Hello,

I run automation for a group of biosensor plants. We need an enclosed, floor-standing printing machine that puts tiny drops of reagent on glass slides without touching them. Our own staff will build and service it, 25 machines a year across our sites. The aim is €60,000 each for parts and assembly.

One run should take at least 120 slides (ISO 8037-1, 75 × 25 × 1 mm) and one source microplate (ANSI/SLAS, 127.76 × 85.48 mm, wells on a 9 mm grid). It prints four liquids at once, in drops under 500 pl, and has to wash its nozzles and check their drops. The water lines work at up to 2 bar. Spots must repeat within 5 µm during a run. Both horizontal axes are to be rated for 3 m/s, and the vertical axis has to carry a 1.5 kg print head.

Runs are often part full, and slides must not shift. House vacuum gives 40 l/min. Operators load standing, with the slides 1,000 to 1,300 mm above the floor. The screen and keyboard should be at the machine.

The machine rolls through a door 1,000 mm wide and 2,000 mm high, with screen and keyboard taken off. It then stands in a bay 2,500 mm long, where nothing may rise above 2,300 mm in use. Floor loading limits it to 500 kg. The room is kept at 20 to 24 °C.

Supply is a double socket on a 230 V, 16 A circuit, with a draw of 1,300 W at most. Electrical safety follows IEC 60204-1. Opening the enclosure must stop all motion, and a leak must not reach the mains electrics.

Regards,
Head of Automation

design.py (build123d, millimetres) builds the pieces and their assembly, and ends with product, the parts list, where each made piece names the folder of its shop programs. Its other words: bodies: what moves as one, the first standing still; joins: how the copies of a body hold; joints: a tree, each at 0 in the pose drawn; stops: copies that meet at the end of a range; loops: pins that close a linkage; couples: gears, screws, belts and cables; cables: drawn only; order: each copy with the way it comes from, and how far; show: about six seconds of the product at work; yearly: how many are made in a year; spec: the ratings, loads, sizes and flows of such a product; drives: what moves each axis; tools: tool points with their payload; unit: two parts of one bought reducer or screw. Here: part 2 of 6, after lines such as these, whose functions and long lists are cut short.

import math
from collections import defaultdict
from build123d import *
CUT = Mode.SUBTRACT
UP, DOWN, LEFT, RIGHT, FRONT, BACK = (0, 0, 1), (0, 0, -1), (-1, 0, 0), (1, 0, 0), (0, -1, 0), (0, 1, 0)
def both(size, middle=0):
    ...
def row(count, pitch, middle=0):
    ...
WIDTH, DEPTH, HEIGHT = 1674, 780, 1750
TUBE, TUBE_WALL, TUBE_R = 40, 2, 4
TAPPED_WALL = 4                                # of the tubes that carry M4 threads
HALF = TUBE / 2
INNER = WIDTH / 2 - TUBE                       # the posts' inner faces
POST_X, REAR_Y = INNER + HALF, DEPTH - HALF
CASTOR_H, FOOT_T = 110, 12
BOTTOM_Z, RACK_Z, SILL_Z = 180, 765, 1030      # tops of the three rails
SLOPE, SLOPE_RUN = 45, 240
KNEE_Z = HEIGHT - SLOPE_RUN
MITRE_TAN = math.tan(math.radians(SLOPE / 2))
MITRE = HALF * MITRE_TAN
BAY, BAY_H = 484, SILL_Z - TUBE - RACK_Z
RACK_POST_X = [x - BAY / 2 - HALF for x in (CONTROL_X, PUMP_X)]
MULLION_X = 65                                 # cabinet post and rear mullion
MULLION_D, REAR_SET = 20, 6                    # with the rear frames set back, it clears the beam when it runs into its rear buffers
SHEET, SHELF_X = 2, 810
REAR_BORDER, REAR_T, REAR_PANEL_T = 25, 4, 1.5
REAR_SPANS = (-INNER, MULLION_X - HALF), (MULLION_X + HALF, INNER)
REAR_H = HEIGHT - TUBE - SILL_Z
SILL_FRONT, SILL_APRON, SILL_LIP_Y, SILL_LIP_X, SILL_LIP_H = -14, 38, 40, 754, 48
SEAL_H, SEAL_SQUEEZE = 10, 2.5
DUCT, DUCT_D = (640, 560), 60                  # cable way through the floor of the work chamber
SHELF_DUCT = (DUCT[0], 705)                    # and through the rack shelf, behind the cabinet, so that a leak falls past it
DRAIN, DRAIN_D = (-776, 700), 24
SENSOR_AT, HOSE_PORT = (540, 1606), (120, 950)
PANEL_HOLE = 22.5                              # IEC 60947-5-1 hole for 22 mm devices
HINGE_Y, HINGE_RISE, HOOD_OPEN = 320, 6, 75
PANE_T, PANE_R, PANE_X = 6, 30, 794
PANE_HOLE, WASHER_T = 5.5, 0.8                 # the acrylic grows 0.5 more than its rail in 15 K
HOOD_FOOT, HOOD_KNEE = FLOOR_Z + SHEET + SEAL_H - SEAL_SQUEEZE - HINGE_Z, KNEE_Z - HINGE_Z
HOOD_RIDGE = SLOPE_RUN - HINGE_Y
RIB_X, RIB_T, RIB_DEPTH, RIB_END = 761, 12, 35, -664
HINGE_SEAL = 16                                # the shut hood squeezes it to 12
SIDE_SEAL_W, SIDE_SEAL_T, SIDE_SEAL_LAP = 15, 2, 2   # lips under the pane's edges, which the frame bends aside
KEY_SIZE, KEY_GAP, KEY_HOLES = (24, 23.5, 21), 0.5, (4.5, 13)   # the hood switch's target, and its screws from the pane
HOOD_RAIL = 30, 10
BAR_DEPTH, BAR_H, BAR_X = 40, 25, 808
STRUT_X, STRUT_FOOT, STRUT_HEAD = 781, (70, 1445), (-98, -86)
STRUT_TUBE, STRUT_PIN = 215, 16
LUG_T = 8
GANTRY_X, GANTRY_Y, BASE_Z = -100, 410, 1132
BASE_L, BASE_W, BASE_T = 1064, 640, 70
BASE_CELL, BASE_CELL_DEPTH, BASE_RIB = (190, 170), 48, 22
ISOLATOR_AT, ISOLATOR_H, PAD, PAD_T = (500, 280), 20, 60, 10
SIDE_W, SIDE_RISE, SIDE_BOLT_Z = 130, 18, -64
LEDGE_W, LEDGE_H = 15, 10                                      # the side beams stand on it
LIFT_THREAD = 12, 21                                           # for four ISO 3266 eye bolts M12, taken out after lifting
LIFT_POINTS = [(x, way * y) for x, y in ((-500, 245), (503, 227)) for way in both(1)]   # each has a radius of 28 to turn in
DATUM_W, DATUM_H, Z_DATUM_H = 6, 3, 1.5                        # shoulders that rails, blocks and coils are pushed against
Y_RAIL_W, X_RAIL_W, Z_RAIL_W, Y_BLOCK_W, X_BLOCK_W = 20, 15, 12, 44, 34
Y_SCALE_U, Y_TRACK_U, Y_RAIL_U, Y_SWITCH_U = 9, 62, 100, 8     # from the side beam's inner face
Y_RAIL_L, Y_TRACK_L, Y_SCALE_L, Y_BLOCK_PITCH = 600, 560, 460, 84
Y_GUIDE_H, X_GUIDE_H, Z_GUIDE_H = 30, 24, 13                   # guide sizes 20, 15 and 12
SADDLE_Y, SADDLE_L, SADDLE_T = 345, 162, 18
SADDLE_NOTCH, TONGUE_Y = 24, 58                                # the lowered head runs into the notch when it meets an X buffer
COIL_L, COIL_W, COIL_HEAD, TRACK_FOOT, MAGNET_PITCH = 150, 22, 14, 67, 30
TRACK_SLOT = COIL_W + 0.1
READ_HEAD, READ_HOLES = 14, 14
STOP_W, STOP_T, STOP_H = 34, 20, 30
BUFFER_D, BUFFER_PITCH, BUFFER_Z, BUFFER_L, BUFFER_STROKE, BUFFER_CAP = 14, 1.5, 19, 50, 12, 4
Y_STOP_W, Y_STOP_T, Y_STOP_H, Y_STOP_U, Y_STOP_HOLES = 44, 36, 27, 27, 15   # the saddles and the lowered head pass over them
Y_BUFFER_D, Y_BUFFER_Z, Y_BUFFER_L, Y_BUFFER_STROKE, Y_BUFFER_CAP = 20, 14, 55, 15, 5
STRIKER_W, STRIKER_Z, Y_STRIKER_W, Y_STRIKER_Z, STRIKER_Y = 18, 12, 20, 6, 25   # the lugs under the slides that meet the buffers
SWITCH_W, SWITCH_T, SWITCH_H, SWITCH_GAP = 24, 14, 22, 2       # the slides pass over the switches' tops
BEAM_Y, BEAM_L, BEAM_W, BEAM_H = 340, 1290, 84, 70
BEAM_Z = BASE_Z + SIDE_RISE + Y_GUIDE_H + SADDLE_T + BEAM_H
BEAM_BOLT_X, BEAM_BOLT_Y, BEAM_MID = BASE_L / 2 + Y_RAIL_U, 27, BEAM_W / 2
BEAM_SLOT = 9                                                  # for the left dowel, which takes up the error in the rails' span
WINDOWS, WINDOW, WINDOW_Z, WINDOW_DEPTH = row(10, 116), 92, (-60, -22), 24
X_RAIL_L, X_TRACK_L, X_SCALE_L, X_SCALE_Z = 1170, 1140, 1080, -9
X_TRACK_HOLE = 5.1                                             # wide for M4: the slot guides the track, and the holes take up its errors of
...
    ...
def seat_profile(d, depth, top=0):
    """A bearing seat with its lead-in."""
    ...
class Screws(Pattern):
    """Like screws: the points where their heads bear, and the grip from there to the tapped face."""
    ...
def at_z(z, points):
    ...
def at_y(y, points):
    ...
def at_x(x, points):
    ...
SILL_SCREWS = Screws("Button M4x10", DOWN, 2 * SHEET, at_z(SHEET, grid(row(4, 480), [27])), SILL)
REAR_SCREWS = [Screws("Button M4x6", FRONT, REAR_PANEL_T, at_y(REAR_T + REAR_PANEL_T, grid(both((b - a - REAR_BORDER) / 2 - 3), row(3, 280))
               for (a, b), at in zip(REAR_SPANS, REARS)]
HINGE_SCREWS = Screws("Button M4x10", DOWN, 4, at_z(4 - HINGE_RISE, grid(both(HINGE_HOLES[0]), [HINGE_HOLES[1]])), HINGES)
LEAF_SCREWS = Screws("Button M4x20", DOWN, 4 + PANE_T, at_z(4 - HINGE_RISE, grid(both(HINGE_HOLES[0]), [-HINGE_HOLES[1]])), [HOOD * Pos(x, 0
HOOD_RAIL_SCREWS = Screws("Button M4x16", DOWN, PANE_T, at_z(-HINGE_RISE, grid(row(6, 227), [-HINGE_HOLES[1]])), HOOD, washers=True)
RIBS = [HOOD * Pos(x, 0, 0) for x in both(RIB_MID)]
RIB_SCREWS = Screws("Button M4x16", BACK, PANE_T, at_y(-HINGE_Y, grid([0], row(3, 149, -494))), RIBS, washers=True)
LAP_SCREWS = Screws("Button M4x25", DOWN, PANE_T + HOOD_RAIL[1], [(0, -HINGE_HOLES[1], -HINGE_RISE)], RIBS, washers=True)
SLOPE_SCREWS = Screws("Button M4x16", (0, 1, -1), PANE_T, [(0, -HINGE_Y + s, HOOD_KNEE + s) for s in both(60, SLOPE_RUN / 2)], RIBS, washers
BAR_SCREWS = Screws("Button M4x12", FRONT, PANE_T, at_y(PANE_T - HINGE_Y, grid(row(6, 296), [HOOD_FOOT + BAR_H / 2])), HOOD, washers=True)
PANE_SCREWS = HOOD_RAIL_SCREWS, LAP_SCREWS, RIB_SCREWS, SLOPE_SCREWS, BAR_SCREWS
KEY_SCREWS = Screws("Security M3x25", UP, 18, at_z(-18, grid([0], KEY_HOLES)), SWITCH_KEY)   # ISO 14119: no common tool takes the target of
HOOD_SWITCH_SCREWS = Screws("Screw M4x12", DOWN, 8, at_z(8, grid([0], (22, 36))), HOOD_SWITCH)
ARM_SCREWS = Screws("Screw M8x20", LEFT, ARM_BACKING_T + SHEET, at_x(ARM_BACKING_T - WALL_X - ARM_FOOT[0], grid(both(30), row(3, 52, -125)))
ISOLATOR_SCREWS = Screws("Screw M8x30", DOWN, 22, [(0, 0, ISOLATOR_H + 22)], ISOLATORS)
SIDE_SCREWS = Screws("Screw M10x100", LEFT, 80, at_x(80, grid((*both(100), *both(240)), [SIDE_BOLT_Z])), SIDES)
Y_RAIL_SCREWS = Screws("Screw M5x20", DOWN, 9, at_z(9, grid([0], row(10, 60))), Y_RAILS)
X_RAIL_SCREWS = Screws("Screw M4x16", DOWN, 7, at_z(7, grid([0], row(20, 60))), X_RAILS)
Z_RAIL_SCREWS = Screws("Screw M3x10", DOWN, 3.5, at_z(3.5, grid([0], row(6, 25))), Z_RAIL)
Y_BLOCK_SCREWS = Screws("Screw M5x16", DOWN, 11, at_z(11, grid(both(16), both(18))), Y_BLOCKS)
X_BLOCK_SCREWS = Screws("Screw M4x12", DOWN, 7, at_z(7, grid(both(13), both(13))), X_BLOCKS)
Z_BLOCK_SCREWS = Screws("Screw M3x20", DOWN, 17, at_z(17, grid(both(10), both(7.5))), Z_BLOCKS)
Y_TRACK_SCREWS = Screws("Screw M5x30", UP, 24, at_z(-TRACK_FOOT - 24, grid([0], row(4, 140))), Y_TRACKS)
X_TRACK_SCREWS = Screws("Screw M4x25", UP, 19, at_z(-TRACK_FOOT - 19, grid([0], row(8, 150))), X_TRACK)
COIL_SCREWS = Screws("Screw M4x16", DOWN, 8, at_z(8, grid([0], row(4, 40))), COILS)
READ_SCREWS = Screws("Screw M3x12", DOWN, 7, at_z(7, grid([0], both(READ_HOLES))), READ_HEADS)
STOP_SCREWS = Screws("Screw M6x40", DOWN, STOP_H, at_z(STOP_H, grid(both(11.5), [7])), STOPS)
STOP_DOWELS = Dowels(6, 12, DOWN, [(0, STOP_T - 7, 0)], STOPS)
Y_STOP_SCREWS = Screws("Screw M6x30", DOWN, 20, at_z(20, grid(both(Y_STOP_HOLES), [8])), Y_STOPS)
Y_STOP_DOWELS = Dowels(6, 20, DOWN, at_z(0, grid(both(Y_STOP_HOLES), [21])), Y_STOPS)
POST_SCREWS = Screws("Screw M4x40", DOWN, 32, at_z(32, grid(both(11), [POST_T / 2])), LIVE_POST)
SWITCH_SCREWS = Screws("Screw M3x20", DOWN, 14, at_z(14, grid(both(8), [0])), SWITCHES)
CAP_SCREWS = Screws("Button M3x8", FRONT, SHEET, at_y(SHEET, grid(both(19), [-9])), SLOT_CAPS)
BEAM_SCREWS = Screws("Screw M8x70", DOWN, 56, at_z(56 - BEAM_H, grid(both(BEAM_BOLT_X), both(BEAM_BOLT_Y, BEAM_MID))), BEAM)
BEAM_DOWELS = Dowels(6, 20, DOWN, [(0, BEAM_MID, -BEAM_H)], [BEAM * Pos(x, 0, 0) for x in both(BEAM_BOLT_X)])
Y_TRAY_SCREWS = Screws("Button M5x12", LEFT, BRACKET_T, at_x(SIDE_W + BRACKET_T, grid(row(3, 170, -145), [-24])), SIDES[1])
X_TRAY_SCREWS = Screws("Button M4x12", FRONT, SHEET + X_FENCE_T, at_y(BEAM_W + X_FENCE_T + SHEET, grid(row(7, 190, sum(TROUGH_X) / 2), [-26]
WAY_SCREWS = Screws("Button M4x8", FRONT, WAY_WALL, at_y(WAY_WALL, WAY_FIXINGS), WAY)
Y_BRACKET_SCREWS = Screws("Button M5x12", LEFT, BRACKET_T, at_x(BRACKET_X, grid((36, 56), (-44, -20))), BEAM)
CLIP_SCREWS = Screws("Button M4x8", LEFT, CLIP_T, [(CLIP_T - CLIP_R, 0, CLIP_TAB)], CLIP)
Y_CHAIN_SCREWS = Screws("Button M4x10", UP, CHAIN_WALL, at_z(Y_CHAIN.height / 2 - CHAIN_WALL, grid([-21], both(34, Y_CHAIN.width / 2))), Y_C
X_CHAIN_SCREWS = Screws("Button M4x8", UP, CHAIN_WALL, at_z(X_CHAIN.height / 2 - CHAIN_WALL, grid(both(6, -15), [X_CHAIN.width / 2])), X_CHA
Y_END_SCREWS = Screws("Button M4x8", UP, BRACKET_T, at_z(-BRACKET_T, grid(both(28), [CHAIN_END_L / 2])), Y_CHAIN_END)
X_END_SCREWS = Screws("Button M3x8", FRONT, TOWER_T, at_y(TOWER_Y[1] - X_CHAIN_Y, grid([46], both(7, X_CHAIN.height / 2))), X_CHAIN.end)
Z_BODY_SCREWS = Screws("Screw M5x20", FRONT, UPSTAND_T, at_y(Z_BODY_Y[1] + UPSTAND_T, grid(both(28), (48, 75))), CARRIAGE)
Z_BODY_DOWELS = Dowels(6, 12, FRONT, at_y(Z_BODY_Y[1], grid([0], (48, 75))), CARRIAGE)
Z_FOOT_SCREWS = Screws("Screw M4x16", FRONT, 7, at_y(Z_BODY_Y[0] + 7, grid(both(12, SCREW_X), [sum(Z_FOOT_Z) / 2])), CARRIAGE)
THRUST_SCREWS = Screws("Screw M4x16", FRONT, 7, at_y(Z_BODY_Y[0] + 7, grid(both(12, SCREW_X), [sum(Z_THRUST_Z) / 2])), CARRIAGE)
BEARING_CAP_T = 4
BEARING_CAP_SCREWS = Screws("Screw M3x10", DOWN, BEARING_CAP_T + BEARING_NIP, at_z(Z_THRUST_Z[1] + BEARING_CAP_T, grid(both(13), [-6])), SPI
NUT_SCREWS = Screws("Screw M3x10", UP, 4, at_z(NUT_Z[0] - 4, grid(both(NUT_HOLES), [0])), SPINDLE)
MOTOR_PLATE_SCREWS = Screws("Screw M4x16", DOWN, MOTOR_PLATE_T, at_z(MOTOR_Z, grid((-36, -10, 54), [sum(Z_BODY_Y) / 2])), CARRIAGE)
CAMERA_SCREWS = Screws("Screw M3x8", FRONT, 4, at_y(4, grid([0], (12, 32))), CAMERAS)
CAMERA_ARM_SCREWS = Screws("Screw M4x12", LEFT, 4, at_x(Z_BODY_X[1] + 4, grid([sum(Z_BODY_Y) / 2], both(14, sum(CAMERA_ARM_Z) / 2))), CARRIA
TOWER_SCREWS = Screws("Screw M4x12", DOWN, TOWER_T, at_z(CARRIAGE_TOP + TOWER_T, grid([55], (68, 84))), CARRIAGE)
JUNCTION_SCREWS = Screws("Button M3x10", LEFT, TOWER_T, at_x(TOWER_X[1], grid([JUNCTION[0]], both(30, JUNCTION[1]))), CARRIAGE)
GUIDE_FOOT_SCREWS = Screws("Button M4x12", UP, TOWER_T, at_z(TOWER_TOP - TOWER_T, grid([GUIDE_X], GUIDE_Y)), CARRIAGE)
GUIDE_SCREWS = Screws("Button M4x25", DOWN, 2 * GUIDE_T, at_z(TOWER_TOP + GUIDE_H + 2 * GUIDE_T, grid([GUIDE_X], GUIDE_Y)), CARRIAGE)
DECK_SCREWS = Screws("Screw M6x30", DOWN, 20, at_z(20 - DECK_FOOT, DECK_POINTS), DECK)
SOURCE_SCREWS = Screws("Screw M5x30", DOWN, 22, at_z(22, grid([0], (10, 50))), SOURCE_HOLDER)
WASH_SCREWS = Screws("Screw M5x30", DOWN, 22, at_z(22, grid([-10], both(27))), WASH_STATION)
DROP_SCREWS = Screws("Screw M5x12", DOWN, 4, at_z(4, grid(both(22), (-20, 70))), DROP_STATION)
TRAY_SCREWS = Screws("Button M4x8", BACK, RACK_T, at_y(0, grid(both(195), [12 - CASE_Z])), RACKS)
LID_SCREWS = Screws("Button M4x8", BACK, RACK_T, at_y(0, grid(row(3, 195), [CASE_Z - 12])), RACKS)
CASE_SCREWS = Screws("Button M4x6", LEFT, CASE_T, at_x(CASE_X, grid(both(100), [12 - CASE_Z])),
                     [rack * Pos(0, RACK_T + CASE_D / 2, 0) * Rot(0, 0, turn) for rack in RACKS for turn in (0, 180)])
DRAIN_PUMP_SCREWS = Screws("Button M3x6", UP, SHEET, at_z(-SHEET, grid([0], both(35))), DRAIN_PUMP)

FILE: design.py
CABINET_SCREWS = Screws("Screw M6x12", UP, SHEET, at_z(-SHEET, grid(both(280), (80, 480))), CABINET)
KICK_SCREWS = Screws("Button M4x6", BACK, SHEET, at_y(-SHEET, [*grid(row(4, 196), [17]), *grid(both(CABINET_HALF - 14), [56])]), CABINET)
DIN_SCREWS = Screws("Button M4x6", BACK, 1, at_y(-1, grid(row(3, 175), [0])), DIN_RAILS)
DRIVE_SCREWS = Screws("Screw M4x8", BACK, 3, at_y(-3, grid([0], both(84))), [*DRIVES, COMPUTER])
FAN_SCREWS = Screws("Button M4x10", UP, SHEET, at_z(-SHEET, grid(both(52.5), both(52.5))), FAN)
SHIELD_SCREWS = Screws("Button M4x6", LEFT, SHEET, at_x(SHEET, grid(both(40), [SHIELD_SCREW_Z])), SHIELDS)
LATCH_SCREWS = Screws("Button M3x8", BACK, 4, at_y(-4, grid(both(38), [0])), LATCH)
MAIN_SWITCH_SCREWS = Screws("Button M4x8", FRONT, SHEET, at_y(SHEET, [(-24, -10), (24, 24)]), MAIN_SWITCH)
EARTH_SCREWS = Screws("Screw M4x10", DOWN, 4, [(0, 0, 4)], EARTH_POINTS)

KICK_NUTS = KICK_SCREWS.nuts(SHEET)
NUTS = {   # self-clinching nuts, by the sheet that they are pressed into
    "Floor-1": HOOD_SWITCH_SCREWS.nuts(SHEET), "Y tray-1": Y_CHAIN_SCREWS.nuts(BRACKET_T), "X tray-1": X_CHAIN_SCREWS.nuts(SHEET),
    "Y bracket-1": CLIP_SCREWS.nuts(BRACKET_T),
    "Control tray-1": TRAY_SCREWS.nuts(CASE_T, 0) + CASE_SCREWS.nuts(CASE_T, 0, 1) + EARTH_SCREWS.nuts(CASE_T, ON_CASE),
    "Pump tray-1": TRAY_SCREWS.nuts(CASE_T, 1) + CASE_SCREWS.nuts(CASE_T, 2, 3),
    "Case lid-1": LID_SCREWS.nuts(CASE_T, 0), "Case lid-2": LID_SCREWS.nuts(CASE_T, 1),
    "Cabinet floor-1": CABINET_SCREWS.nuts(SHEET) + KICK_NUTS[:4], "Cabinet shell-1": KICK_NUTS[4:] + SHIELD_SCREWS.nuts(SHEET), "Door-1": LATCH_SCREWS.nuts(SHEET),
    "Mounting plate-1": DIN_SCREWS.nuts(SHEET) + DRIVE_SCREWS.nuts(SHEET) + EARTH_SCREWS.nuts(SHEET, ON_PLATE)}

# ---------------------------------------------------------------- frame


def tube_radius(wall):
    return TUBE_R + wall - TUBE_WALL


def tube(length, start=0, end=0, size=(TUBE, TUBE), wall=TUBE_WALL):
    """Hollow section along x, its ends mitred in the xy plane."""
    pads("x", (-TUBE, length + TUBE), [(0, 0)], size, tube_radius(wall))
    pads("x", (-TUBE, length + TUBE), [(0, 0)], [s - 2 * wall for s in size], tube_radius(0), CUT)
    a, b = (TUBE * math.tan(math.radians(angle)) for angle in (start, end))
    prism("z", both(TUBE), [(-a, -TUBE), (length - b, -TUBE), (length + b, TUBE), (a, TUBE)], Mode.INTERSECT)


POST_FOOT = CASTOR_H + FOOT_T
TUBES = {"front post": (KNEE_Z - MITRE - POST_FOOT, 0, SLOPE / 2),
         "slope": ((SLOPE_RUN + MITRE - HALF) / math.cos(math.radians(SLOPE)), -SLOPE / 2, SLOPE / 2),
         "roof tube": (REAR_Y - SLOPE_RUN - MITRE, -SLOPE / 2, 45),
         "rear post": (HEIGHT - HALF - POST_FOOT, -45, 0),
         "cross rail": (2 * INNER, 0, 0), "side rail": (DEPTH - 2 * TUBE, 0, 0), "rack post": (BAY_H, 0, 0),
         "cabinet post": (RACK_Z - TUBE - BOTTOM_Z, 0, 0), "mullion": (REAR_H, 0, 0, (MULLION_D, TUBE))}


def make_front_post():
    with BuildPart() as p:
        tube(*TUBES["front post"])
    return p.part


def make_slope():
    with BuildPart() as p:
        tube(*TUBES["slope"])
    return p.part


def make_roof_tube():
    with BuildPart() as p:
        tube(*TUBES["roof tube"])
    return p.part


def make_rear_post():
    with BuildPart() as p:
        tube(*TUBES["rear post"])
    return p.part


def make_cross_rail():
    with BuildPart() as p:
        tube(*TUBES["cross rail"])
    return p.part


def make_sill_rail():
    with BuildPart() as p:
        tube(*TUBES["cross rail"], wall=TAPPED_WALL)
        SILL_SCREWS.tap(SILL_RAIL, through=TAPPED_WALL)
    return p.part


def make_hinge_rail():
    with BuildPart() as p:
        tube(*TUBES["cross rail"], wall=TAPPED_WALL)
        HINGE_SCREWS.tap(HINGE_RAIL, through=TAPPED_WALL)
        EARTH_SCREWS.tap(HINGE_RAIL, [ON_HINGE_RAIL], through=TAPPED_WALL)
    return p.part


def make_side_rail():
    with BuildPart() as p:
        tube(*TUBES["side rail"])
    return p.part


def make_rack_post():
    with BuildPart() as p:
        tube(*TUBES["rack post"])
    return p.part


def make_cabinet_post():
    with BuildPart() as p:
        tube(*TUBES["cabinet post"])
    return p.part


def make_mullion():
    with BuildPart() as p:
        tube(*TUBES["mullion"])
    return p.part


def make_foot_plate():
    with BuildPart() as p:
        block(both(HALF), both(HALF), (0, FOOT_T), TUBE_R)
        holes("z", (0, FOOT_T), 12)   # M12 for the castor's stem
    return p.part


def make_isolator_pad():
    with BuildPart() as p:
        block(both(PAD / 2), both(PAD / 2), (0, PAD_T), 6)
        holes("z", (0, PAD_T), ISOLATOR_SCREWS.d)
    return p.part


def make_strut_lug():
    with BuildPart() as p:
        block(both(LUG_T / 2), (12 - STRUT_FOOT[0], 18), (-34, 18), 8, "x")
        holes("x", both(LUG_T / 2), 6)
    return p.part


def make_rack_strip():
    with BuildPart() as p:
        block((-RACK_STRIP[0], 0), (0, RACK_STRIP[1]), both(BAY_H / 2 - 12))
        holes("y", (0, RACK_STRIP[1]), 6, grid([RACK_HOLES[0] - BAY / 2], both(RACK_HOLES[1])))
    return p.part


def shelf(front_posts=(), rear=DEPTH / 2 - HALF):
    """A sheet that laps the rails, notched round the posts."""
    block(both(SHELF_X), (HALF - DEPTH / 2, rear), (0, SHEET))
    notches = grid(both(POST_X), both(DEPTH / 2 - HALF)) + grid(front_posts, [HALF - DEPTH / 2])
    pads("z", (0, SHEET), notches, (TUBE + 1, TUBE + 1), mode=CUT)


def shelf_ways(duct):
    holes("z", (0, SHEET), DUCT_D, [(duct[0], duct[1] - DEPTH / 2)])
    holes("z", (0, SHEET), DRAIN_D, [(DRAIN[0], DRAIN[1] - DEPTH / 2)])


def make_bottom_shelf():
    with BuildPart() as p:
        shelf([MULLION_X])
        CABINET_SCREWS.clear(SHELVES[0])
    return p.part


def make_rack_shelf():
    with BuildPart() as p:
        shelf(RACK_POST_X)
        shelf_ways(SHELF_DUCT)
        DRAIN_PUMP_SCREWS.clear(SHELVES[1])
    return p.part


def make_floor():
    with BuildPart() as p:
        shelf(rear=DEPTH / 2 - TUBE + 8)
        shelf_ways(DUCT)
        SILL_SCREWS.clear(SHELVES[2])
        HOOD_SWITCH_SCREWS.clinch(SHEET, SHELVES[2])
    return p.part


ROOF_D = DEPTH - 2 * TUBE - HINGE_Y - HINGE_RISE


def make_roof():
    with BuildPart() as p:
        block(both(INNER), (0, ROOF_D), (0, SHEET))
    return p.part


def wall():
    knee = KNEE_Z - 2 * MITRE - SILL_Z
    prism("x", (0, SHEET), [(TUBE, 0), (DEPTH - TUBE, 0), (DEPTH - TUBE, REAR_H), (TUBE + REAR_H - knee, REAR_H), (TUBE, knee)])


def make_left_wall():
    with BuildPart() as p:
        wall()
        holes("x", (0, SHEET), PANEL_HOLE, [(SENSOR_AT[0], SENSOR_AT[1] - SILL_Z)])
    return p.part


def make_right_wall():
    with BuildPart() as p:
        wall()
    return p.part


def make_left_skirt():
    with BuildPart() as p:
        block((0, SHEET), (TUBE, DEPTH - TUBE), (0, BAY_H))
        ARM_SCREWS.clear(SKIRTS[0])
    return p.part


def make_right_skirt():
    with BuildPart() as p:
        block((0, SHEET), (TUBE, DEPTH - TUBE), (0, BAY_H))
        holes("x", (0, SHEET), DRAIN_D, [(HOSE_PORT[0], HOSE_PORT[1] - RACK_Z)])
    return p.part


def rear_frame(k):
    half = (REAR_SPANS[k][1] - REAR_SPANS[k][0]) / 2
    block(both(half), (0, REAR_T), both(REAR_H / 2))
    block(both(half - REAR_BORDER), (0, REAR_T), both(REAR_H / 2 - REAR_BORDER), 3, "y", CUT)
    REAR_SCREWS[k].tap(through=REAR_T)


def rear_panel(k):
    half = (REAR_SPANS[k][1] - REAR_SPANS[k][0]) / 2
    block(both(half - 6), (REAR_T, REAR_T + REAR_PANEL_T), both(REAR_H / 2 - 6), 3, "y")
    REAR_SCREWS[k].clear()


def make_left_rear_frame():
    with BuildPart() as p:
        rear_frame(0)
    return p.part


def make_right_rear_frame():
    with BuildPart() as p:
        rear_frame(1)
    return p.part


def make_left_rear_panel():
    with BuildPart() as p:
        rear_panel(0)
    return p.part


def make_right_rear_panel():
    with BuildPart() as p:
        rear_panel(1)
    return p.part


def make_sill():
    with BuildPart() as p:
        folded("x", both(INNER - 1), [(SILL_FRONT + SHEET, -SILL_APRON), (SILL_FRONT + SHEET, 0), (SILL_LIP_Y, 0), (SILL_LIP_Y, SILL_LIP_H)], SHEET)
        pads("z", (-1, SILL_LIP_H), grid(both(SILL_LIP_X + 30), [SILL_LIP_Y]), (60, 14), mode=CUT)
        SILL_SCREWS.clear()
    return p.part


def make_sill_seal():
    with BuildPart() as p:
        prism("x", both(INNER - 1), [(-8, 0), (12, 0), (12, SEAL_H, 5), (-8, SEAL_H, 5)])
        block(both(INNER - 1), (-6, 10), (2, SEAL_H - 2), 2.5, "x", CUT)
    return p.part


def make_hinge_seal():
    with BuildPart() as p:   # it lies on the hinge rail's front and corner, and the pane's end and the hood rail close against it
        r, top, face = tube_radius(TAPPED_WALL), HALF - 0.5, -HALF
        block(both(INNER), (face - HINGE_SEAL, face + r), (top - HINGE_SEAL, top), 3, "x")
        block(both(INNER), (face - HINGE_SEAL + 2, face - 2), (top - HINGE_SEAL + 2, top - 2), 2, "x", CUT)
        block(both(INNER), both(HALF), both(HALF), r, "x", CUT)
    return p.part


def make_grommet(hole=DUCT_D, t=SHEET):
    with BuildPart() as p:
        r = hole / 2
        turned([(r - 3, -2), (r + 1, -2), (r + 1.5, 0), (r, 0), (r, t), (r + 3, t), (r + 3, t + 2), (r - 3, t + 2)])
    return p.part


def make_castor_stem():
    with BuildPart() as p:
        turned([(0, FOOT_T), (6, FOOT_T), (6, 0), (34, 0), (36, -2), (36, -9), (12, -9), (12, -18), (0, -18)])
    return p.part


def make_castor_body():
    with BuildPart() as p:
        axle = WHEEL_AT.position
        turned([(0, -9.1), (34, -9.1), (38, -15), (38, -88), (35, -92), (0, -92)])
        prism("y", both(22), [(10, -20), (38, -20), (axle.X + 14, axle.Z, 14), (axle.X + 6, -92, 6), (10, -92)])
        holes("z", (-18.1, -9), 24.1)
        holes("y", both(15.5), 2 * WHEEL_R + 4, [(axle.X, axle.Z)])
        block((-40, -16), both(24), (-54, -30), 4, "x", CUT)   # window for the thumb wheel
        holes("z", (-92, -28), 44.1, [(-10, 0)])
        rods("y", both(22), 10, [(axle.X, axle.Z)])
    return p.part


def make_castor_foot():
    with BuildPart() as p:
        turned([(0, -28), (22, -28), (22, -102), (20, -104), (0, -104)], [Pos(-10, 0, 0)])
    return p.part


def make_castor_wheel():
    with BuildPart() as p:
        rods("y", both(15.4), 2 * WHEEL_R)
        fillet(p.edges().filter_by(GeomType.CIRCLE), 4)
        holes("y", both(15.4), 10.1)
    return p.part


# ---------------------------------------------------------------- hood


def hood_line(inset, foot):
    """The hood's section, so far inside the frame's outer faces, from the hinge to its foot."""
    top, front = -HINGE_RISE - inset, inset - HINGE_Y
    return [(-HINGE_RISE, top), (HOOD_RIDGE + inset * MITRE_TAN, top), (front, HOOD_KNEE - inset * MITRE_TAN), (front, foot)]


def make_hood_pane():
    with BuildPart() as p:
        folded("x", both(PANE_X), hood_line(0, HOOD_FOOT), PANE_T, PANE_R)
        for screws in (LEAF_SCREWS, *PANE_SCREWS):
            screws.clear(HOOD, d=PANE_HOLE)
    return p.part


def make_side_seal():
    with BuildPart() as p:
        folded("x", both(SIDE_SEAL_W / 2), hood_line(PANE_T, HOOD_FOOT + SEAL_SQUEEZE), SIDE_SEAL_T, PANE_R - SIDE_SEAL_T)
    return p.part


HOOD_RAIL_Y, HOOD_RAIL_Z = (-HINGE_RISE - HOOD_RAIL[0], -HINGE_RISE), (-HINGE_RISE - PANE_T - HOOD_RAIL[1], -HINGE_RISE - PANE_T)


def make_hood_rib():
    with BuildPart() as p:
        outer, inner = hood_line(PANE_T, RIB_END), hood_line(PANE_T + RIB_DEPTH, RIB_END + 80)
        corners = [outer[0], (*outer[1], PANE_R), (*outer[2], PANE_R), outer[3], (outer[3][0] + 18, RIB_END), inner[3], (*inner[2], 10), (*inner[1], 10), inner[0]]
        prism("x", both(RIB_T / 2), corners)
        rods("x", both(RIB_T / 2), 28, [STRUT_HEAD])
        holes("x", both(RIB_T / 2), 6, [STRUT_HEAD])
        block(both(RIB_T / 2), (HOOD_RAIL_Y[0] - 1, 0), HOOD_RAIL_Z, mode=CUT)   # the rail laps here and takes the strut's push to the hinges
        for screws in (LAP_SCREWS, RIB_SCREWS, SLOPE_SCREWS):
            screws.tap()
        KEY_SCREWS.tap(RIBS[1])   # in both ribs, so that one piece serves both sides
    return p.part


def make_hood_rail():
    with BuildPart() as p:
        block(both(RIB_X + RIB_T), HOOD_RAIL_Y, HOOD_RAIL_Z)
        LAP_SCREWS.clear(HOOD)
        LEAF_SCREWS.tap(HOOD, through=HOOD_RAIL[1])
        HOOD_RAIL_SCREWS.tap(through=HOOD_RAIL[1])
        EARTH_SCREWS.tap(HOOD, [ON_HOOD], through=HOOD_RAIL[1])
    return p.part


HOOD_BAR = HOOD * Pos(-BAR_X, -HINGE_Y - BAR_DEPTH / 2, HOOD_FOOT + BAR_H / 2)


def make_hood_bar():
    with BuildPart() as p:
        tube(2 * BAR_X, size=(BAR_DEPTH, BAR_H), wall=TAPPED_WALL)
        BAR_SCREWS.tap(HOOD_BAR, through=TAPPED_WALL)
    return p.part

def make_bar_plug():
    with BuildPart() as p:
        pads("x", (-2, 0), [(0, 0)], (BAR_DEPTH - 1, BAR_H - 1), tube_radius(TAPPED_WALL))
        pads("x", (0, 10), [(0, 0)], [side - 2 * TAPPED_WALL + 0.08 for side in (BAR_DEPTH, BAR_H)], tube_radius(0))
    return p.part


def make_fixed_leaf():
    with BuildPart() as p:
        block(both(20), (HINGE_RISE, 32), (-HINGE_RISE, 4 - HINGE_RISE), 3)
        for x in ((-20, -10), (10, 20)):
            rods("x", x, 10)
            block(x, (0, 10), (-5, 4 - HINGE_RISE))
        rods("x", both(10), 5)
        HINGE_SCREWS.clear()
    return p.part


def make_moving_leaf():
    with BuildPart() as p:
        block(both(20), (-32, -HINGE_RISE), (-HINGE_RISE, 4 - HINGE_RISE), 3)
        rods("x", both(9.9), 10)
        block(both(9.9), (-10, 0), (-5, 4 - HINGE_RISE))
        holes("x", both(10), 5.1)
        LEAF_SCREWS.clear()
    return p.part


def make_strut_rod():
    with BuildPart() as p:
        rods("x", both(STRUT_PIN / 2 - 0.1), 16)
        rods("z", (6, 22), 10)
        rods("z", (22, STRUT_L - STRUT_TUBE + 20), 6)
        rods("z", (STRUT_L - STRUT_TUBE + 20, STRUT_L - STRUT_TUBE + 28), 11.9)
        holes("x", both(STRUT_PIN), 8.1)
    return p.part


def make_strut_sleeve():
    """Sprung to one side, it tips under the tube's end when the hood is open; drawn straight, as a hand holds it to let the hood down."""
    with BuildPart() as p:
        end = STRUT_L - STRUT_TUBE - 0.5
        turned([(5, 12), (7.5, 12), (7.5, 26), (9, 28), (9, end), (8, end), (8, 28.5), (6.5, 26.5), (6.5, 20), (5, 20)])
    return p.part


def make_strut_tube():
    with BuildPart() as p:
        rods("x", both(STRUT_PIN / 2 - 0.1), 16)
        turned([(3.05, -STRUT_TUBE), (7, -STRUT_TUBE), (7, -24), (5, -22), (5, -6), (0, -6), (0, -28), (6, -28), (6, 20 - STRUT_TUBE), (3.05, 20 - STRUT_TUBE)])
        holes("x", both(STRUT_PIN), 8.1)
    return p.part


def make_strut_pin():
    with BuildPart() as p:   # ISO 7379 shoulder screw
        turned([(0, -LUG_T), (3, -LUG_T), (3, 0), (4, 0), (4, STRUT_PIN), (6.5, STRUT_PIN), (6.5, STRUT_PIN + 5.5), (0, STRUT_PIN + 5.5)])
        socket(4, STRUT_PIN + 5.5, 3)
    return p.part


def make_hood_switch():
    with BuildPart() as p:
        block(both(12), both(12), (0, 70), 2)
        block(both(12), (0, 44), (0, 8), 2)
        HOOD_SWITCH_SCREWS.clear()
    return p.part


def make_switch_key():
    with BuildPart() as p:
        width, depth, height = KEY_SIZE
        block(both(width / 2), (KEY_GAP, KEY_GAP + depth), (-height, 0), 2, "y")
        KEY_SCREWS.clear(sunk=height)
    return p.part


# ---------------------------------------------------------------- gantry base and Y axis


def make_isolator():
    with BuildPart() as p:
        turned([(0, 1 - PAD_T), (4, 1 - PAD_T), (4, 0), (20, 0), (20, 2), (18, ISOLATOR_H / 2), (20, ISOLATOR_H - 2), (20, ISOLATOR_H), (0, ISOLATOR_H)])
        ISOLATOR_SCREWS.tap(through=11)
    return p.part


def make_base():
    with BuildPart() as p:
        block(both(BASE_L / 2), both(BASE_W / 2), (-BASE_T, 0))
        block(both(BASE_L / 2 + LEDGE_W), both(BASE_W / 2), (-BASE_T, LEDGE_H - BASE_T))
        cells = grid(row(4, BASE_CELL[0] + BASE_RIB), row(3, BASE_CELL[1] + BASE_RIB))
        pads("z", (-BASE_T, BASE_CELL_DEPTH - BASE_T), cells, BASE_CELL, 20, CUT)
        ISOLATOR_SCREWS.clear(BASE, sunk=BASE_T)
        turned(tapped_profile(LIFT_THREAD[0], 0, LIFT_THREAD[1]), [Pos(x, y, 0) for x, y in LIFT_POINTS], CUT)
        for screws in (SIDE_SCREWS, DECK_SCREWS, SOURCE_SCREWS, WASH_SCREWS, DROP_SCREWS):
            screws.tap(BASE)
        EARTH_SCREWS.tap(BASE, [ON_BASE])
    return p.part


def make_side_beam():
    with BuildPart() as p:
        foot, rail = -BASE_T - SIDE_RISE, Y_RAIL_U - Y_RAIL_W / 2
        block((0, SIDE_W), both(BASE_W / 2), (foot, 0))
        block((rail - DATUM_W, rail), both(Y_RAIL_L / 2), (0, DATUM_H))
        block((0, LEDGE_W + 1), both(BASE_W / 2), (foot, foot + LEDGE_H), mode=CUT)
        pads("z", (Y_GUIDE_H - TRACK_FOOT, 0), [(Y_TRACK_U, 0)], (TRACK_SLOT, Y_TRACK_L + TRACK_SLOT + 8), TRACK_SLOT / 2, CUT)
        block(both(TRACK_SLOT / 2, Y_TRACK_U), both(BASE_W), (-16, 0), mode=CUT)   # the coil's lead leaves here
        SIDE_SCREWS.clear(sunk=SIDE_W)
        Y_STOP_DOWELS.ream(PRESS, SIDES[1], [2, 3])
        POST_SCREWS.tap(SIDES[0])
        Y_TRACK_SCREWS.clear(SIDES[1], [1], sunk=BASE_T)
        Y_RAIL_SCREWS.tap(SIDES[1], [1])
        Y_TRAY_SCREWS.tap()
        for screws in (Y_STOP_SCREWS, SWITCH_SCREWS, CAP_SCREWS):
            screws.tap(SIDES[1], [2, 3])
    return p.part


def make_slot_cap():
    with BuildPart() as p:
        block(both(26), (0, SHEET), (-18, 0), 5, "y")
        CAP_SCREWS.clear()
    return p.part


def rail_section(w, h, play=0):
    groove, half = h / 8, w / 2 + play
    right = [(half, 0), (half, h / 2 - groove), (half - groove, h / 2), (half - groove, h / 2 + groove), (half, h / 2 + 2 * groove), (half, h + play)]
    return right + [(-u, v) for u, v in right[::-1]]


def guide_rail(w, h, length, screws):
    prism("y", both(length / 2), rail_section(w, h))
    screws.clear(sunk=h)


def guide_block(size, rail, height, screws, depth):
    """A ball block below its mounting face, with a wiper cap at each end."""
    w, length, h = size
    block(both(w / 2), both(length * 0.36), (-h, 0))
    block(both(w / 2 - 0.5), both(length / 2), (-h, -0.5), 1.5, "y")
    prism("y", both(length / 2), [(u, v - height) for u, v in rail_section(*rail, 0.03)], CUT)
    screws.tap(through=depth)


def make_y_rail():
    with BuildPart() as p:
        guide_rail(Y_RAIL_W, 17.5, Y_RAIL_L, Y_RAIL_SCREWS)
    return p.part


def make_y_block():
    with BuildPart() as p:
        guide_block((Y_BLOCK_W, 77.5, 25.4), (Y_RAIL_W, 17.5), Y_GUIDE_H, Y_BLOCK_SCREWS, 6.5)
    return p.part


def magnet_track(length, screws):
    """A U-shaped steel yoke with two rows of magnets."""
    top, spine = -COIL_HEAD - 1, 9 - TRACK_FOOT
    block(both(COIL_W / 2), both(length / 2), (-TRACK_FOOT, top))
    block(both(6), both(length / 2), (spine, top), mode=CUT)
    magnets = grid(both(4.75), row(int(length / MAGNET_PITCH), MAGNET_PITCH))
    pads("z", (spine + 2, top - 2), magnets, (2.5, MAGNET_PITCH - 4))
    screws.tap(through=8)


def make_y_track():
    with BuildPart() as p:
        magnet_track(Y_TRACK_L, Y_TRACK_SCREWS)
    return p.part


def make_coil():
    with BuildPart() as p:
        block(both(COIL_W / 2), both(COIL_L / 2), (-COIL_HEAD, 0))
        block(both(3), both(COIL_L / 2 - 4), (11 - TRACK_FOOT, -COIL_HEAD + 6), 6, "x")   # three flat windings potted in epoxy
        COIL_SCREWS.tap(through=10)
    return p.part


def make_y_scale():
    with BuildPart() as p:
        block(both(5), both(Y_SCALE_L / 2), (0, 0.5))
    return p.part


def make_read_head():
    with BuildPart() as p:
        block(both(7), both(READ_HOLES + 5), (-READ_HEAD - 0.5, 0), 2)
        READ_SCREWS.tap(through=7)
    return p.part


def make_end_stop():
    with BuildPart() as p:
        block(both(STOP_W / 2), (0, STOP_T), (0, STOP_H))
        holes("y", (0, STOP_T), BUFFER_D, [(0, BUFFER_Z)])
        STOP_SCREWS.clear()
        STOP_DOWELS.ream(SLIP)
    return p.part


def make_y_stop():
    with BuildPart() as p:
        block(both(Y_STOP_W / 2), (0, Y_STOP_T), (0, Y_STOP_H))
        holes("y", (0, Y_STOP_T), Y_BUFFER_D, [(0, Y_BUFFER_Z)])
        Y_STOP_SCREWS.clear(sunk=Y_STOP_H)
        Y_STOP_DOWELS.ream(SLIP)
    return p.part


def hex_nut(across, bore, height):
    with BuildSketch() as section:
        RegularPolygon(across / 2, 6, major_radius=False)
        Circle(bore / 2, mode=CUT)
    extrude(section.sketch, amount=height)


BUFFER_NOSE, Y_BUFFER_NOSE = BUFFER_L - BUFFER_CAP - BUFFER_STROKE, Y_BUFFER_L - Y_BUFFER_CAP - Y_BUFFER_STROKE


def make_buffer(d=BUFFER_D, back=STOP_T, nose=BUFFER_NOSE, stroke=BUFFER_STROKE, rod=4):
    with BuildPart() as p:
        rods("z", (-back, nose), d)
        chamfer(p.edges().filter_by(GeomType.CIRCLE), 1)
        holes("z", (nose - 2 * stroke, nose), rod + 0.05)
    return p.part


def make_buffer_rod(nose=BUFFER_NOSE, length=BUFFER_L, cap=BUFFER_CAP, cap_d=12, rod=4):
    with BuildPart() as p:
        rods("z", (nose - 10, length), rod)
        rods("z", (length - cap, length), cap_d)
    return p.part


def make_buffer_nut(d=BUFFER_D, across=19):
    with BuildPart() as p:
        hex_nut(across, d, 6)
    return p.part


def make_limit_switch():
    with BuildPart() as p:
        block(both(SWITCH_W / 2), both(SWITCH_T / 2), (0, SWITCH_H), 2)
        SWITCH_SCREWS.clear(sunk=SWITCH_H)
    return p.part


def make_saddle():
    with BuildPart() as p:
        strip, lug = 2 * Y_SWITCH_U, (2 * Y_SCALE_U, 2 * Y_SCALE_U + Y_STRIKER_W)
        plate = [(0, TONGUE_Y, 0), (SADDLE_NOTCH, TONGUE_Y, 8.5), (SADDLE_NOTCH, SADDLE_L / 2, 0), (SIDE_W, SADDLE_L / 2, 0)]
        trip = [(0, TONGUE_Y, 0), (strip, TONGUE_Y, 0), (strip, STRIKER_Y, 5.5), (lug[1], STRIKER_Y, 0)]   # trips the limit switches
        for half, z in ((plate, (0, SADDLE_T)), (trip, (SWITCH_H + SWITCH_GAP - Y_GUIDE_H, 0))):
            prism("z", z, [(u, -y, r) for u, y, r in half] + half[::-1])
        block((0, lug[1]), both(STRIKER_Y), (-READ_HEAD, 0))   # carries the read head
        block(lug, both(STRIKER_Y), (Y_STRIKER_Z - Y_GUIDE_H, 0))
        block((Y_TRACK_U + COIL_W / 2, Y_RAIL_U - Y_BLOCK_W / 2), both(SADDLE_L / 2), (-DATUM_H, 0))   # datum for the coil and the blocks
        Y_BLOCK_SCREWS.clear(SADDLES[1], [2, 3], sunk=SADDLE_T)
        COIL_SCREWS.clear(SADDLES[1], [1], sunk=SADDLE_T)
        READ_SCREWS.clear(SADDLES[1], [1], sunk=2 * SADDLE_T)
        for saddle in SADDLES:   # holes for either side, so that one piece serves both
            BEAM_SCREWS.tap(saddle, through=SADDLE_T)
            BEAM_DOWELS.ream(PRESS, saddle, through=SADDLE_T)
    return p.part


def chain_link(chain, dividers=()):
    """Two lapped side plates, eyes at the origin and pins one pitch on, tied by a cross bar above and below."""
    w, h, pitch, lap = chain.width, chain.height, chain.pitch, CHAIN_WALL / 2
    r = h / 2 - 2
    for face, way in ((0, 1), (w, -1)):
        outer, inner = (face, face + way * (lap - CHAIN_PLAY / 2)), (face + way * (lap + CHAIN_PLAY / 2), face + way * CHAIN_WALL)
        rods("y", outer, 2 * r)
        block((0, pitch / 2), outer, both(r))
        holes("y", outer, CHAIN_PIN + CHAIN_PLAY / 2)
        rods("y", inner, 2 * r, [(pitch, 0)])
        block((pitch / 2, pitch), inner, both(r))
        rods("y", (face, inner[1]), CHAIN_PIN, [(pitch, 0)])
    pads("y", (0, w), grid([pitch / 2], both(h / 2 - lap)), (pitch / 2, CHAIN_WALL))
    for y in dividers:
        block((5, pitch - 5), both(3, y), both(h / 2 - 1))


def chain_foot(chain, screws):
    chain_link(chain)
    block((-30, chain.pitch / 2), (0, chain.width), (chain.height / 2 - CHAIN_WALL, chain.height / 2))
    screws.clear()


def make_y_link():
    with BuildPart() as p:
        chain_link(Y_CHAIN, row(3, 20, Y_CHAIN.width / 2))
    return p.part


def make_y_chain_foot():
    with BuildPart() as p:
        chain_foot(Y_CHAIN, Y_CHAIN_SCREWS)
    return p.part


def make_y_chain_end():
    with BuildPart() as p:
        half, pin = Y_CHAIN.width / 2, CHAIN_END_FLOOR + CHAIN_END_GAP + Y_CHAIN.height / 2
        top = 2 * pin - CHAIN_END_FLOOR
        block(both(half + CHAIN_WALL), (0, CHAIN_END_L), (0, top + CHAIN_WALL))
        block(both(half + 0.5), (0, CHAIN_END_L), (CHAIN_END_FLOOR, top), mode=CUT)
        for way in both(1):   # eyes for the last link's pins
            block((way * (half - (CHAIN_WALL - CHAIN_PLAY) / 2), way * (half + CHAIN_WALL)), (-8, CHAIN_END_L), both(8, pin))
        holes("x", both(half + CHAIN_WALL), CHAIN_PIN + CHAIN_PLAY / 2, [(0, pin)])
        Y_END_SCREWS.tap(through=CHAIN_END_FLOOR)
    return p.part


def make_y_tray():
    with BuildPart() as p:
        top, far = Y_TRAY_Z - BASE_Z - SIDE_RISE, Y_CHAIN_X + 4 - GANTRY_X - BASE_L / 2
        folded("y", (-330, 110), [(SIDE_W, top + 34), (SIDE_W, top - BRACKET_T), (far, top - BRACKET_T)], BRACKET_T, 4)
        Y_TRAY_SCREWS.clear()
        Y_CHAIN_SCREWS.clinch(BRACKET_T, SIDES[1])
    return p.part


def make_y_bracket():
    with BuildPart() as p:
        top, far = Y_CHAIN_END.position.Z - BRACKET_T - BEAM_Z, Y_CHAIN_X + 3 - GANTRY_X
        folded("y", (6, BEAM_W), [(BRACKET_X, 1 - BEAM_H), (BRACKET_X, top), (far, top)], BRACKET_T, 4)
        block((BEAM_L / 2, BRACKET_X), (BEAM_MID, LINE_GLAND_Y + 24), (1 - BEAM_H, LINE_GLAND_Z[0] + 24), 5, "x")
        holes("x", (BEAM_L / 2, BRACKET_X), GLAND_D + 0.5, grid([LINE_GLAND_Y], LINE_GLAND_Z))
        Y_BRACKET_SCREWS.clear()
        Y_END_SCREWS.clear(BEAM)
        CLIP_SCREWS.clinch(BRACKET_T, BEAM)
    return p.part


def make_cable_clip():
    with BuildPart() as p:
        rods("y", both(6), 2 * CLIP_R)
        block((-CLIP_R, CLIP_T - CLIP_R), both(6), (-1, CLIP_TAB + 6), 4, "x")
        holes("y", both(6), LINE_D)
        CLIP_SCREWS.clear()
    return p.part


# ---------------------------------------------------------------- beam and X axis


def make_beam():
    with BuildPart() as p:
        block(both(BEAM_L / 2), (0, BEAM_W), (-BEAM_H, 0))
        pads("z", (0, DATUM_H), grid([0], both(X_RAIL_Y[1] - BEAM_MID - (X_RAIL_W + DATUM_W) / 2, BEAM_MID)), (X_RAIL_L, DATUM_W))
        pads("z", (X_GUIDE_H - TRACK_FOOT, 0), [(0, BEAM_MID)], (X_TRACK_L + TRACK_SLOT + 1, TRACK_SLOT), TRACK_SLOT / 2, CUT)
        pads("y", (0, WINDOW_DEPTH), grid(WINDOWS, [sum(WINDOW_Z) / 2]), (WINDOW, WINDOW_Z[1] - WINDOW_Z[0]), 10, CUT)
        BEAM_SCREWS.clear(sunk=BEAM_H)
        BEAM_DOWELS.ream(SLIP, BEAM, [1])
        pads("z", (-BEAM_H, BEAM_DOWELS.length / 2 + 2 - BEAM_H), [(-BEAM_BOLT_X, BEAM_MID)], (BEAM_SLOT, BEAM_DOWELS.d + SLIP), BEAM_DOWELS.d, CUT)
        STOP_DOWELS.ream(PRESS, BEAM)
        X_TRACK_SCREWS.clear(BEAM, sunk=BEAM_H, d=X_TRACK_HOLE)
        SWITCH_SCREWS.tap(BEAM, [4, 5])
        for screws in (STOP_SCREWS, X_RAIL_SCREWS, X_TRAY_SCREWS, WAY_SCREWS, Y_BRACKET_SCREWS):
            screws.tap(BEAM)
    return p.part


def make_x_rail():
    with BuildPart() as p:
        guide_rail(X_RAIL_W, 12.5, X_RAIL_L, X_RAIL_SCREWS)
    return p.part


def make_x_block():
    with BuildPart() as p:
        guide_block((X_BLOCK_W, 56.8, 19.5), (X_RAIL_W, 12.5), X_GUIDE_H, X_BLOCK_SCREWS, 6.5)
    return p.part


def make_x_track():
    with BuildPart() as p:
        magnet_track(X_TRACK_L, X_TRACK_SCREWS)
    return p.part


def make_x_scale():
    with BuildPart() as p:
        block(both(X_SCALE_L / 2), (-0.5, 0), both(5))
    return p.part


def make_x_tray():
    with BuildPart() as p:
        flange, floor, wall_y = BEAM_W + X_FENCE_T + SHEET, X_TRAY_Z - SHEET, X_CHAIN_Y + X_CHAIN.width + TROUGH_PLAY[1] + SHEET
        folded("x", TROUGH_X, [(flange, TROUGH_FOOT), (flange, floor), (wall_y, floor), (wall_y, TROUGH_TOP)], SHEET)
        X_TRAY_SCREWS.clear()
        X_CHAIN_SCREWS.clinch(SHEET, BEAM)
    return p.part


def make_x_fence():
    """The trough's front wall, clamped under the tray and cranked round the rear X blocks."""
    with BuildPart() as p:
        flange, wall_y = BEAM_W + X_FENCE_T, X_CHAIN_Y - TROUGH_PLAY[0]
        folded("x", TROUGH_X, [(flange, TROUGH_FOOT), (flange, X_TRAY_Z), (wall_y, X_TRAY_Z + wall_y - flange), (wall_y, TROUGH_TOP)], X_FENCE_T)
        X_TRAY_SCREWS.clear()
    return p.part


def make_wiring_duct():
    with BuildPart() as p:
        half, slots = WAY_SIDE / 2, row(WAY_L // WAY_PITCH, WAY_PITCH)
        block(both(WAY_L / 2), (0, WAY_SIDE), both(half))
        block(both(WAY_L / 2), (WAY_SIDE - 2, WAY_SIDE), both(half + WAY_BEAD))
        block(both(WAY_L / 2), (WAY_WALL, WAY_SIDE), both(half - WAY_WALL), mode=CUT)
        pads("z", both(WAY_SIDE), grid(slots, [WAY_SIDE / 2 + 5]), (WAY_SLOT, WAY_SIDE), mode=CUT)
        pads("y", (0, WAY_WALL), WAY_FIXINGS, WAY_FIXING, WAY_FIXING[1] / 2, CUT)
    return p.part


def make_duct_lid():
    with BuildPart() as p:
        half = WAY_SIDE / 2
        block(both(WAY_L / 2), (WAY_SIDE - 4, WAY_SIDE + 1), both(half + WAY_BEAD + 1))
        block(both(WAY_L / 2), (WAY_SIDE - 2, WAY_SIDE), both(half + WAY_BEAD), mode=CUT)
        block(both(WAY_L / 2), (0, WAY_SIDE), both(half), mode=CUT)
    return p.part


def make_x_link():
    with BuildPart() as p:
        chain_link(X_CHAIN)
    return p.part


def make_x_chain_foot():
    with BuildPart() as p:
        chain_foot(X_CHAIN, X_CHAIN_SCREWS)
    return p.part


def make_x_chain_end():
    with BuildPart() as p:
        width, height, back = X_CHAIN.width, X_CHAIN.height, TOWER_Y[1] - TOWER_T - X_CHAIN_Y
        block((height / 2, 38), (0, width), (0, height))
        block((height / 2, 38), (CHAIN_WALL, width - CHAIN_WALL), (CHAIN_WALL, height - CHAIN_WALL), mode=CUT)
        for face, way in ((0, 1), (width, -1)):   # eyes for the last link's pins
            block((-8, height / 2), (face, face + way * (CHAIN_WALL - CHAIN_PLAY) / 2), both(8, height / 2))
        holes("y", (0, width), CHAIN_PIN + CHAIN_PLAY / 2, [(0, height / 2)])
        block((33, 53), (back - 4.5, back), (0, height))
        X_END_SCREWS.tap(through=4.5)
    return p.part


def make_carriage():
    with BuildPart() as p:
        right = [(EAR_X, Z_BODY_Y[1], 0), (EAR_X, EAR_Y, 0), (CARRIAGE_L / 2, EAR_Y, 8.5), (CARRIAGE_L / 2, BEAM_W + 7, 4)]
        prism("z", (X_GUIDE_H, CARRIAGE_TOP), right + [(-x, y, r) for x, y, r in right[::-1]])
        block(both(UPSTAND_X), (Z_BODY_Y[1], Z_BODY_Y[1] + UPSTAND_T), (CARRIAGE_TOP, UPSTAND_TOP))
        block(both(64), (X_RAIL_Y[0] + X_BLOCK_W / 2, BEAM_MID - COIL_W / 2), (X_GUIDE_H - DATUM_H, X_GUIDE_H))   # datum for the front blocks and the coil
        for way in both(1):
            block((way * (COIL_L / 2 + 1), way * CARRIAGE_L / 2), both(STRIKER_W / 2, BEAM_MID), (STRIKER_Z, X_GUIDE_H))
        X_BLOCK_SCREWS.clear(CARRIAGE, sunk=CARRIAGE_T)
        COIL_SCREWS.clear(CARRIAGE, [2], sunk=CARRIAGE_T)
        holes("z", (X_GUIDE_H, CARRIAGE_TOP), COIL_LEAD_D, [(COIL_LEAD_X, BEAM_MID)])
        TOWER_SCREWS.tap(through=CARRIAGE_T)
        Z_BODY_SCREWS.clear()
        Z_BODY_DOWELS.ream(SLIP, through=UPSTAND_T)
    return p.part


def make_tower():
    with BuildPart() as p:
        (near, far), (front, back), gap = TOWER_X, TOWER_Y, 2 * TOWER_T + 2
        folded("z", (CARRIAGE_TOP + gap, TOWER_TOP - gap), [(near, front), (far, front), (far, back), (near, back)], TOWER_T)
        folded("y", (front + gap, back - gap), [(near, CARRIAGE_TOP), (far, CARRIAGE_TOP), (far, TOWER_TOP), (near, TOWER_TOP)], TOWER_T)
        holes("x", (far - TOWER_T, far), TOWER_PORT_D, [TOWER_PORT])
        holes("y", (front, front + TOWER_T), TOWER_HOLE_D, [TOWER_HOLE])
        for screws in (TOWER_SCREWS, JUNCTION_SCREWS, GUIDE_FOOT_SCREWS, X_END_SCREWS):
            screws.clear(CARRIAGE)
        for z, screws in ((TOWER_TOP - TOWER_T, TOWER_SCREWS), (CARRIAGE_TOP, GUIDE_FOOT_SCREWS)):   # for the driver
            holes("z", (z, z + TOWER_T), 8, [tuple(own.position)[:2] for own in screws.own])
    return p.part


def make_junction_block():
    with BuildPart() as p:
        wall_x = TOWER_X[1] - TOWER_T
        block((wall_x - 12, wall_x), both(14, JUNCTION[0]), both(38, JUNCTION[1]))
        pads("x", (wall_x - 24, wall_x - 12), grid([JUNCTION[0]], JUNCTION_SOCKETS), (22, 9), 1)
        JUNCTION_SCREWS.tap(through=8)
    return p.part


GUIDE_POST_D, GUIDE_POST_THREAD = 8, 8


def make_guide_post():
    with BuildPart() as p:
        rods("z", (0, GUIDE_H), GUIDE_POST_D)
        chamfer(p.edges().filter_by(GeomType.CIRCLE), LEAD_IN)
        turned(tapped_profile(4, 0, GUIDE_POST_THREAD), [Rot(180, 0, 0), Pos(0, 0, GUIDE_H)], CUT)
    return p.part


GUIDE = CARRIAGE * Pos(GUIDE_X, sum(GUIDE_Y) / 2, TOWER_TOP + GUIDE_H + GUIDE_T)


def make_guide_bar():
    """One of two like halves, which close round the cables."""
    with BuildPart() as p:
        half = (GUIDE_Y[1] - GUIDE_Y[0]) / 2
        block(both(8), both(half + 8), (-GUIDE_T, 0))
        holes("x", both(8), 9, grid(row(3, 13), [0]))
        GUIDE_SCREWS.clear(GUIDE)
    return p.part


# ---------------------------------------------------------------- Z axis


def make_z_body():
    with BuildPart() as p:
        t = Z_BODY_Y[1] - Z_BODY_Y[0]
        datum, rail, blocks = (Z_BODY_Y[0] - Z_DATUM_H, Z_BODY_Y[0]), Z_RAIL_X + Z_RAIL_W / 2, SCREW_X + BEARING_BLOCK_W / 2
        block(Z_BODY_X, Z_BODY_Y, Z_BODY_Z)
        block((rail, rail + DATUM_W), datum, both(Z_RAIL_L / 2, Z_RAIL_MID))
        block((blocks, blocks + DATUM_W), datum, (Z_FOOT_Z[0], Z_THRUST_Z[1]))   # keeps both bearing blocks in line with the rail
        Z_RAIL_SCREWS.tap(CARRIAGE, through=t)
        SWITCH_SCREWS.tap(CARRIAGE, [6], through=t)
        Z_BODY_SCREWS.tap(through=t)
        Z_BODY_DOWELS.ream(PRESS, through=t)
        Z_FOOT_SCREWS.clear(sunk=t)
        THRUST_SCREWS.clear(sunk=t)
        CAMERA_ARM_SCREWS.tap()
        READ_SCREWS.clear(CARRIAGE, [2], sunk=t)
        MOTOR_PLATE_SCREWS.tap()
    return p.part


def make_camera_arm():
    with BuildPart() as p:
        block((Z_BODY_X[1], Z_BODY_X[1] + CAMERA_ARM_T), (TIP_Y - CAMERA_SIDE / 2, Z_BODY_Y[1] - 0.5), CAMERA_ARM_Z, 2, "x")
        CAMERA_ARM_SCREWS.clear(sunk=CAMERA_ARM_T)
        CAMERA_SCREWS.clear(CARRIAGE, [1], sunk=CAMERA_ARM_T)
    return p.part


def make_z_rail():
    with BuildPart() as p:
        guide_rail(Z_RAIL_W, 8, Z_RAIL_L, Z_RAIL_SCREWS)
    return p.part


def make_z_block():
    with BuildPart() as p:
        guide_block((27, 34.7, 10), (Z_RAIL_W, 8), Z_GUIDE_H, Z_BLOCK_SCREWS, 4)
    return p.part


def bearing_block(z, bearing_d, seat_depth):
    block(both(BEARING_BLOCK_W / 2), (BEARING_BLOCK_FRONT - SCREW_Y, Z_BODY_Y[0] - SCREW_Y), z)
    turned(seat_profile(bearing_d, seat_depth, z[1]), mode=CUT)
    holes("z", z, round(bearing_d) - 2.5)


def make_foot_block():
    with BuildPart() as p:
        bearing_block(Z_FOOT_Z, FOOT_BEARING[0] + SLIP / 2, FOOT_BEARING[1] + BEARING_FLOAT)   # H7: the outer ring floats
        Z_FOOT_SCREWS.tap(SPINDLE)
    return p.part

def make_thrust_block():
    with BuildPart() as p:
        bearing_block((Z_THRUST_Z[0], Z_THRUST_Z[1] - BEARING_NIP), THRUST_BEARING[0], 2 * THRUST_BEARING[1] - BEARING_NIP)   # the cap bears on the outer rings
        THRUST_SCREWS.tap(SPINDLE)
        BEARING_CAP_SCREWS.tap()
    return p.part


def make_bearing_cap():
    with BuildPart() as p:
        z = (Z_THRUST_Z[1], Z_THRUST_Z[1] + BEARING_CAP_T)
        block(both(BEARING_BLOCK_W / 2), (-14, 12), z, 3)
        holes("z", z, THRUST_BEARING[0] - 2.5)
        BEARING_CAP_SCREWS.clear()
    return p.part


def ring(bore, outside, width):
    rods("z", (0, width), outside)
    holes("z", (0, width), bore)


def make_foot_inner_ring():
    with BuildPart() as p:
        ring(JOURNAL_D, 8.9, FOOT_BEARING[1])
    return p.part


def make_foot_outer_ring():
    with BuildPart() as p:
        ring(9, *FOOT_BEARING)
    return p.part


def make_thrust_inner_ring():
    with BuildPart() as p:
        ring(JOURNAL_D, 10.2, THRUST_BEARING[1])
    return p.part


def make_thrust_outer_ring():
    with BuildPart() as p:
        ring(10.3, *THRUST_BEARING)
    return p.part


THRUST_SEAT, FOOT_SEAT = Z_THRUST_Z[1] - 2 * THRUST_BEARING[1], Z_FOOT_Z[1] - FOOT_BEARING[1]


def make_ball_screw():
    with BuildPart() as p:
        r, journal, foot, end = SCREW_D / 2, JOURNAL_D / 2, (JOURNAL_D - PRESS / 4) / 2, COUPLING_Z[0] + 10   # h5 above, k5 at the foot
        turned([(0, FOOT_SEAT - 1), (journal - 0.5, FOOT_SEAT - 1), (foot, FOOT_SEAT - 0.5), (foot, Z_FOOT_Z[1]), (r, Z_FOOT_Z[1]), (r, THRUST_SEAT),
                (journal, THRUST_SEAT), (journal, Z_THRUST_Z[1] + 6), (2.5, Z_THRUST_Z[1] + 6), (2.5, end - 0.5), (2, end), (0, end)])
    return p.part


def make_ball_nut():
    with BuildPart() as p:
        rods("z", NUT_Z, NUT_D - 0.03)
        block(both(NUT_HOLES + 4), both(9), (NUT_Z[0] - NUT_SCREWS.grip, NUT_Z[0]), 5)
        holes("z", (NUT_Z[0] - NUT_SCREWS.grip, NUT_Z[1]), SCREW_D + 0.06)
        NUT_SCREWS.clear()
    return p.part
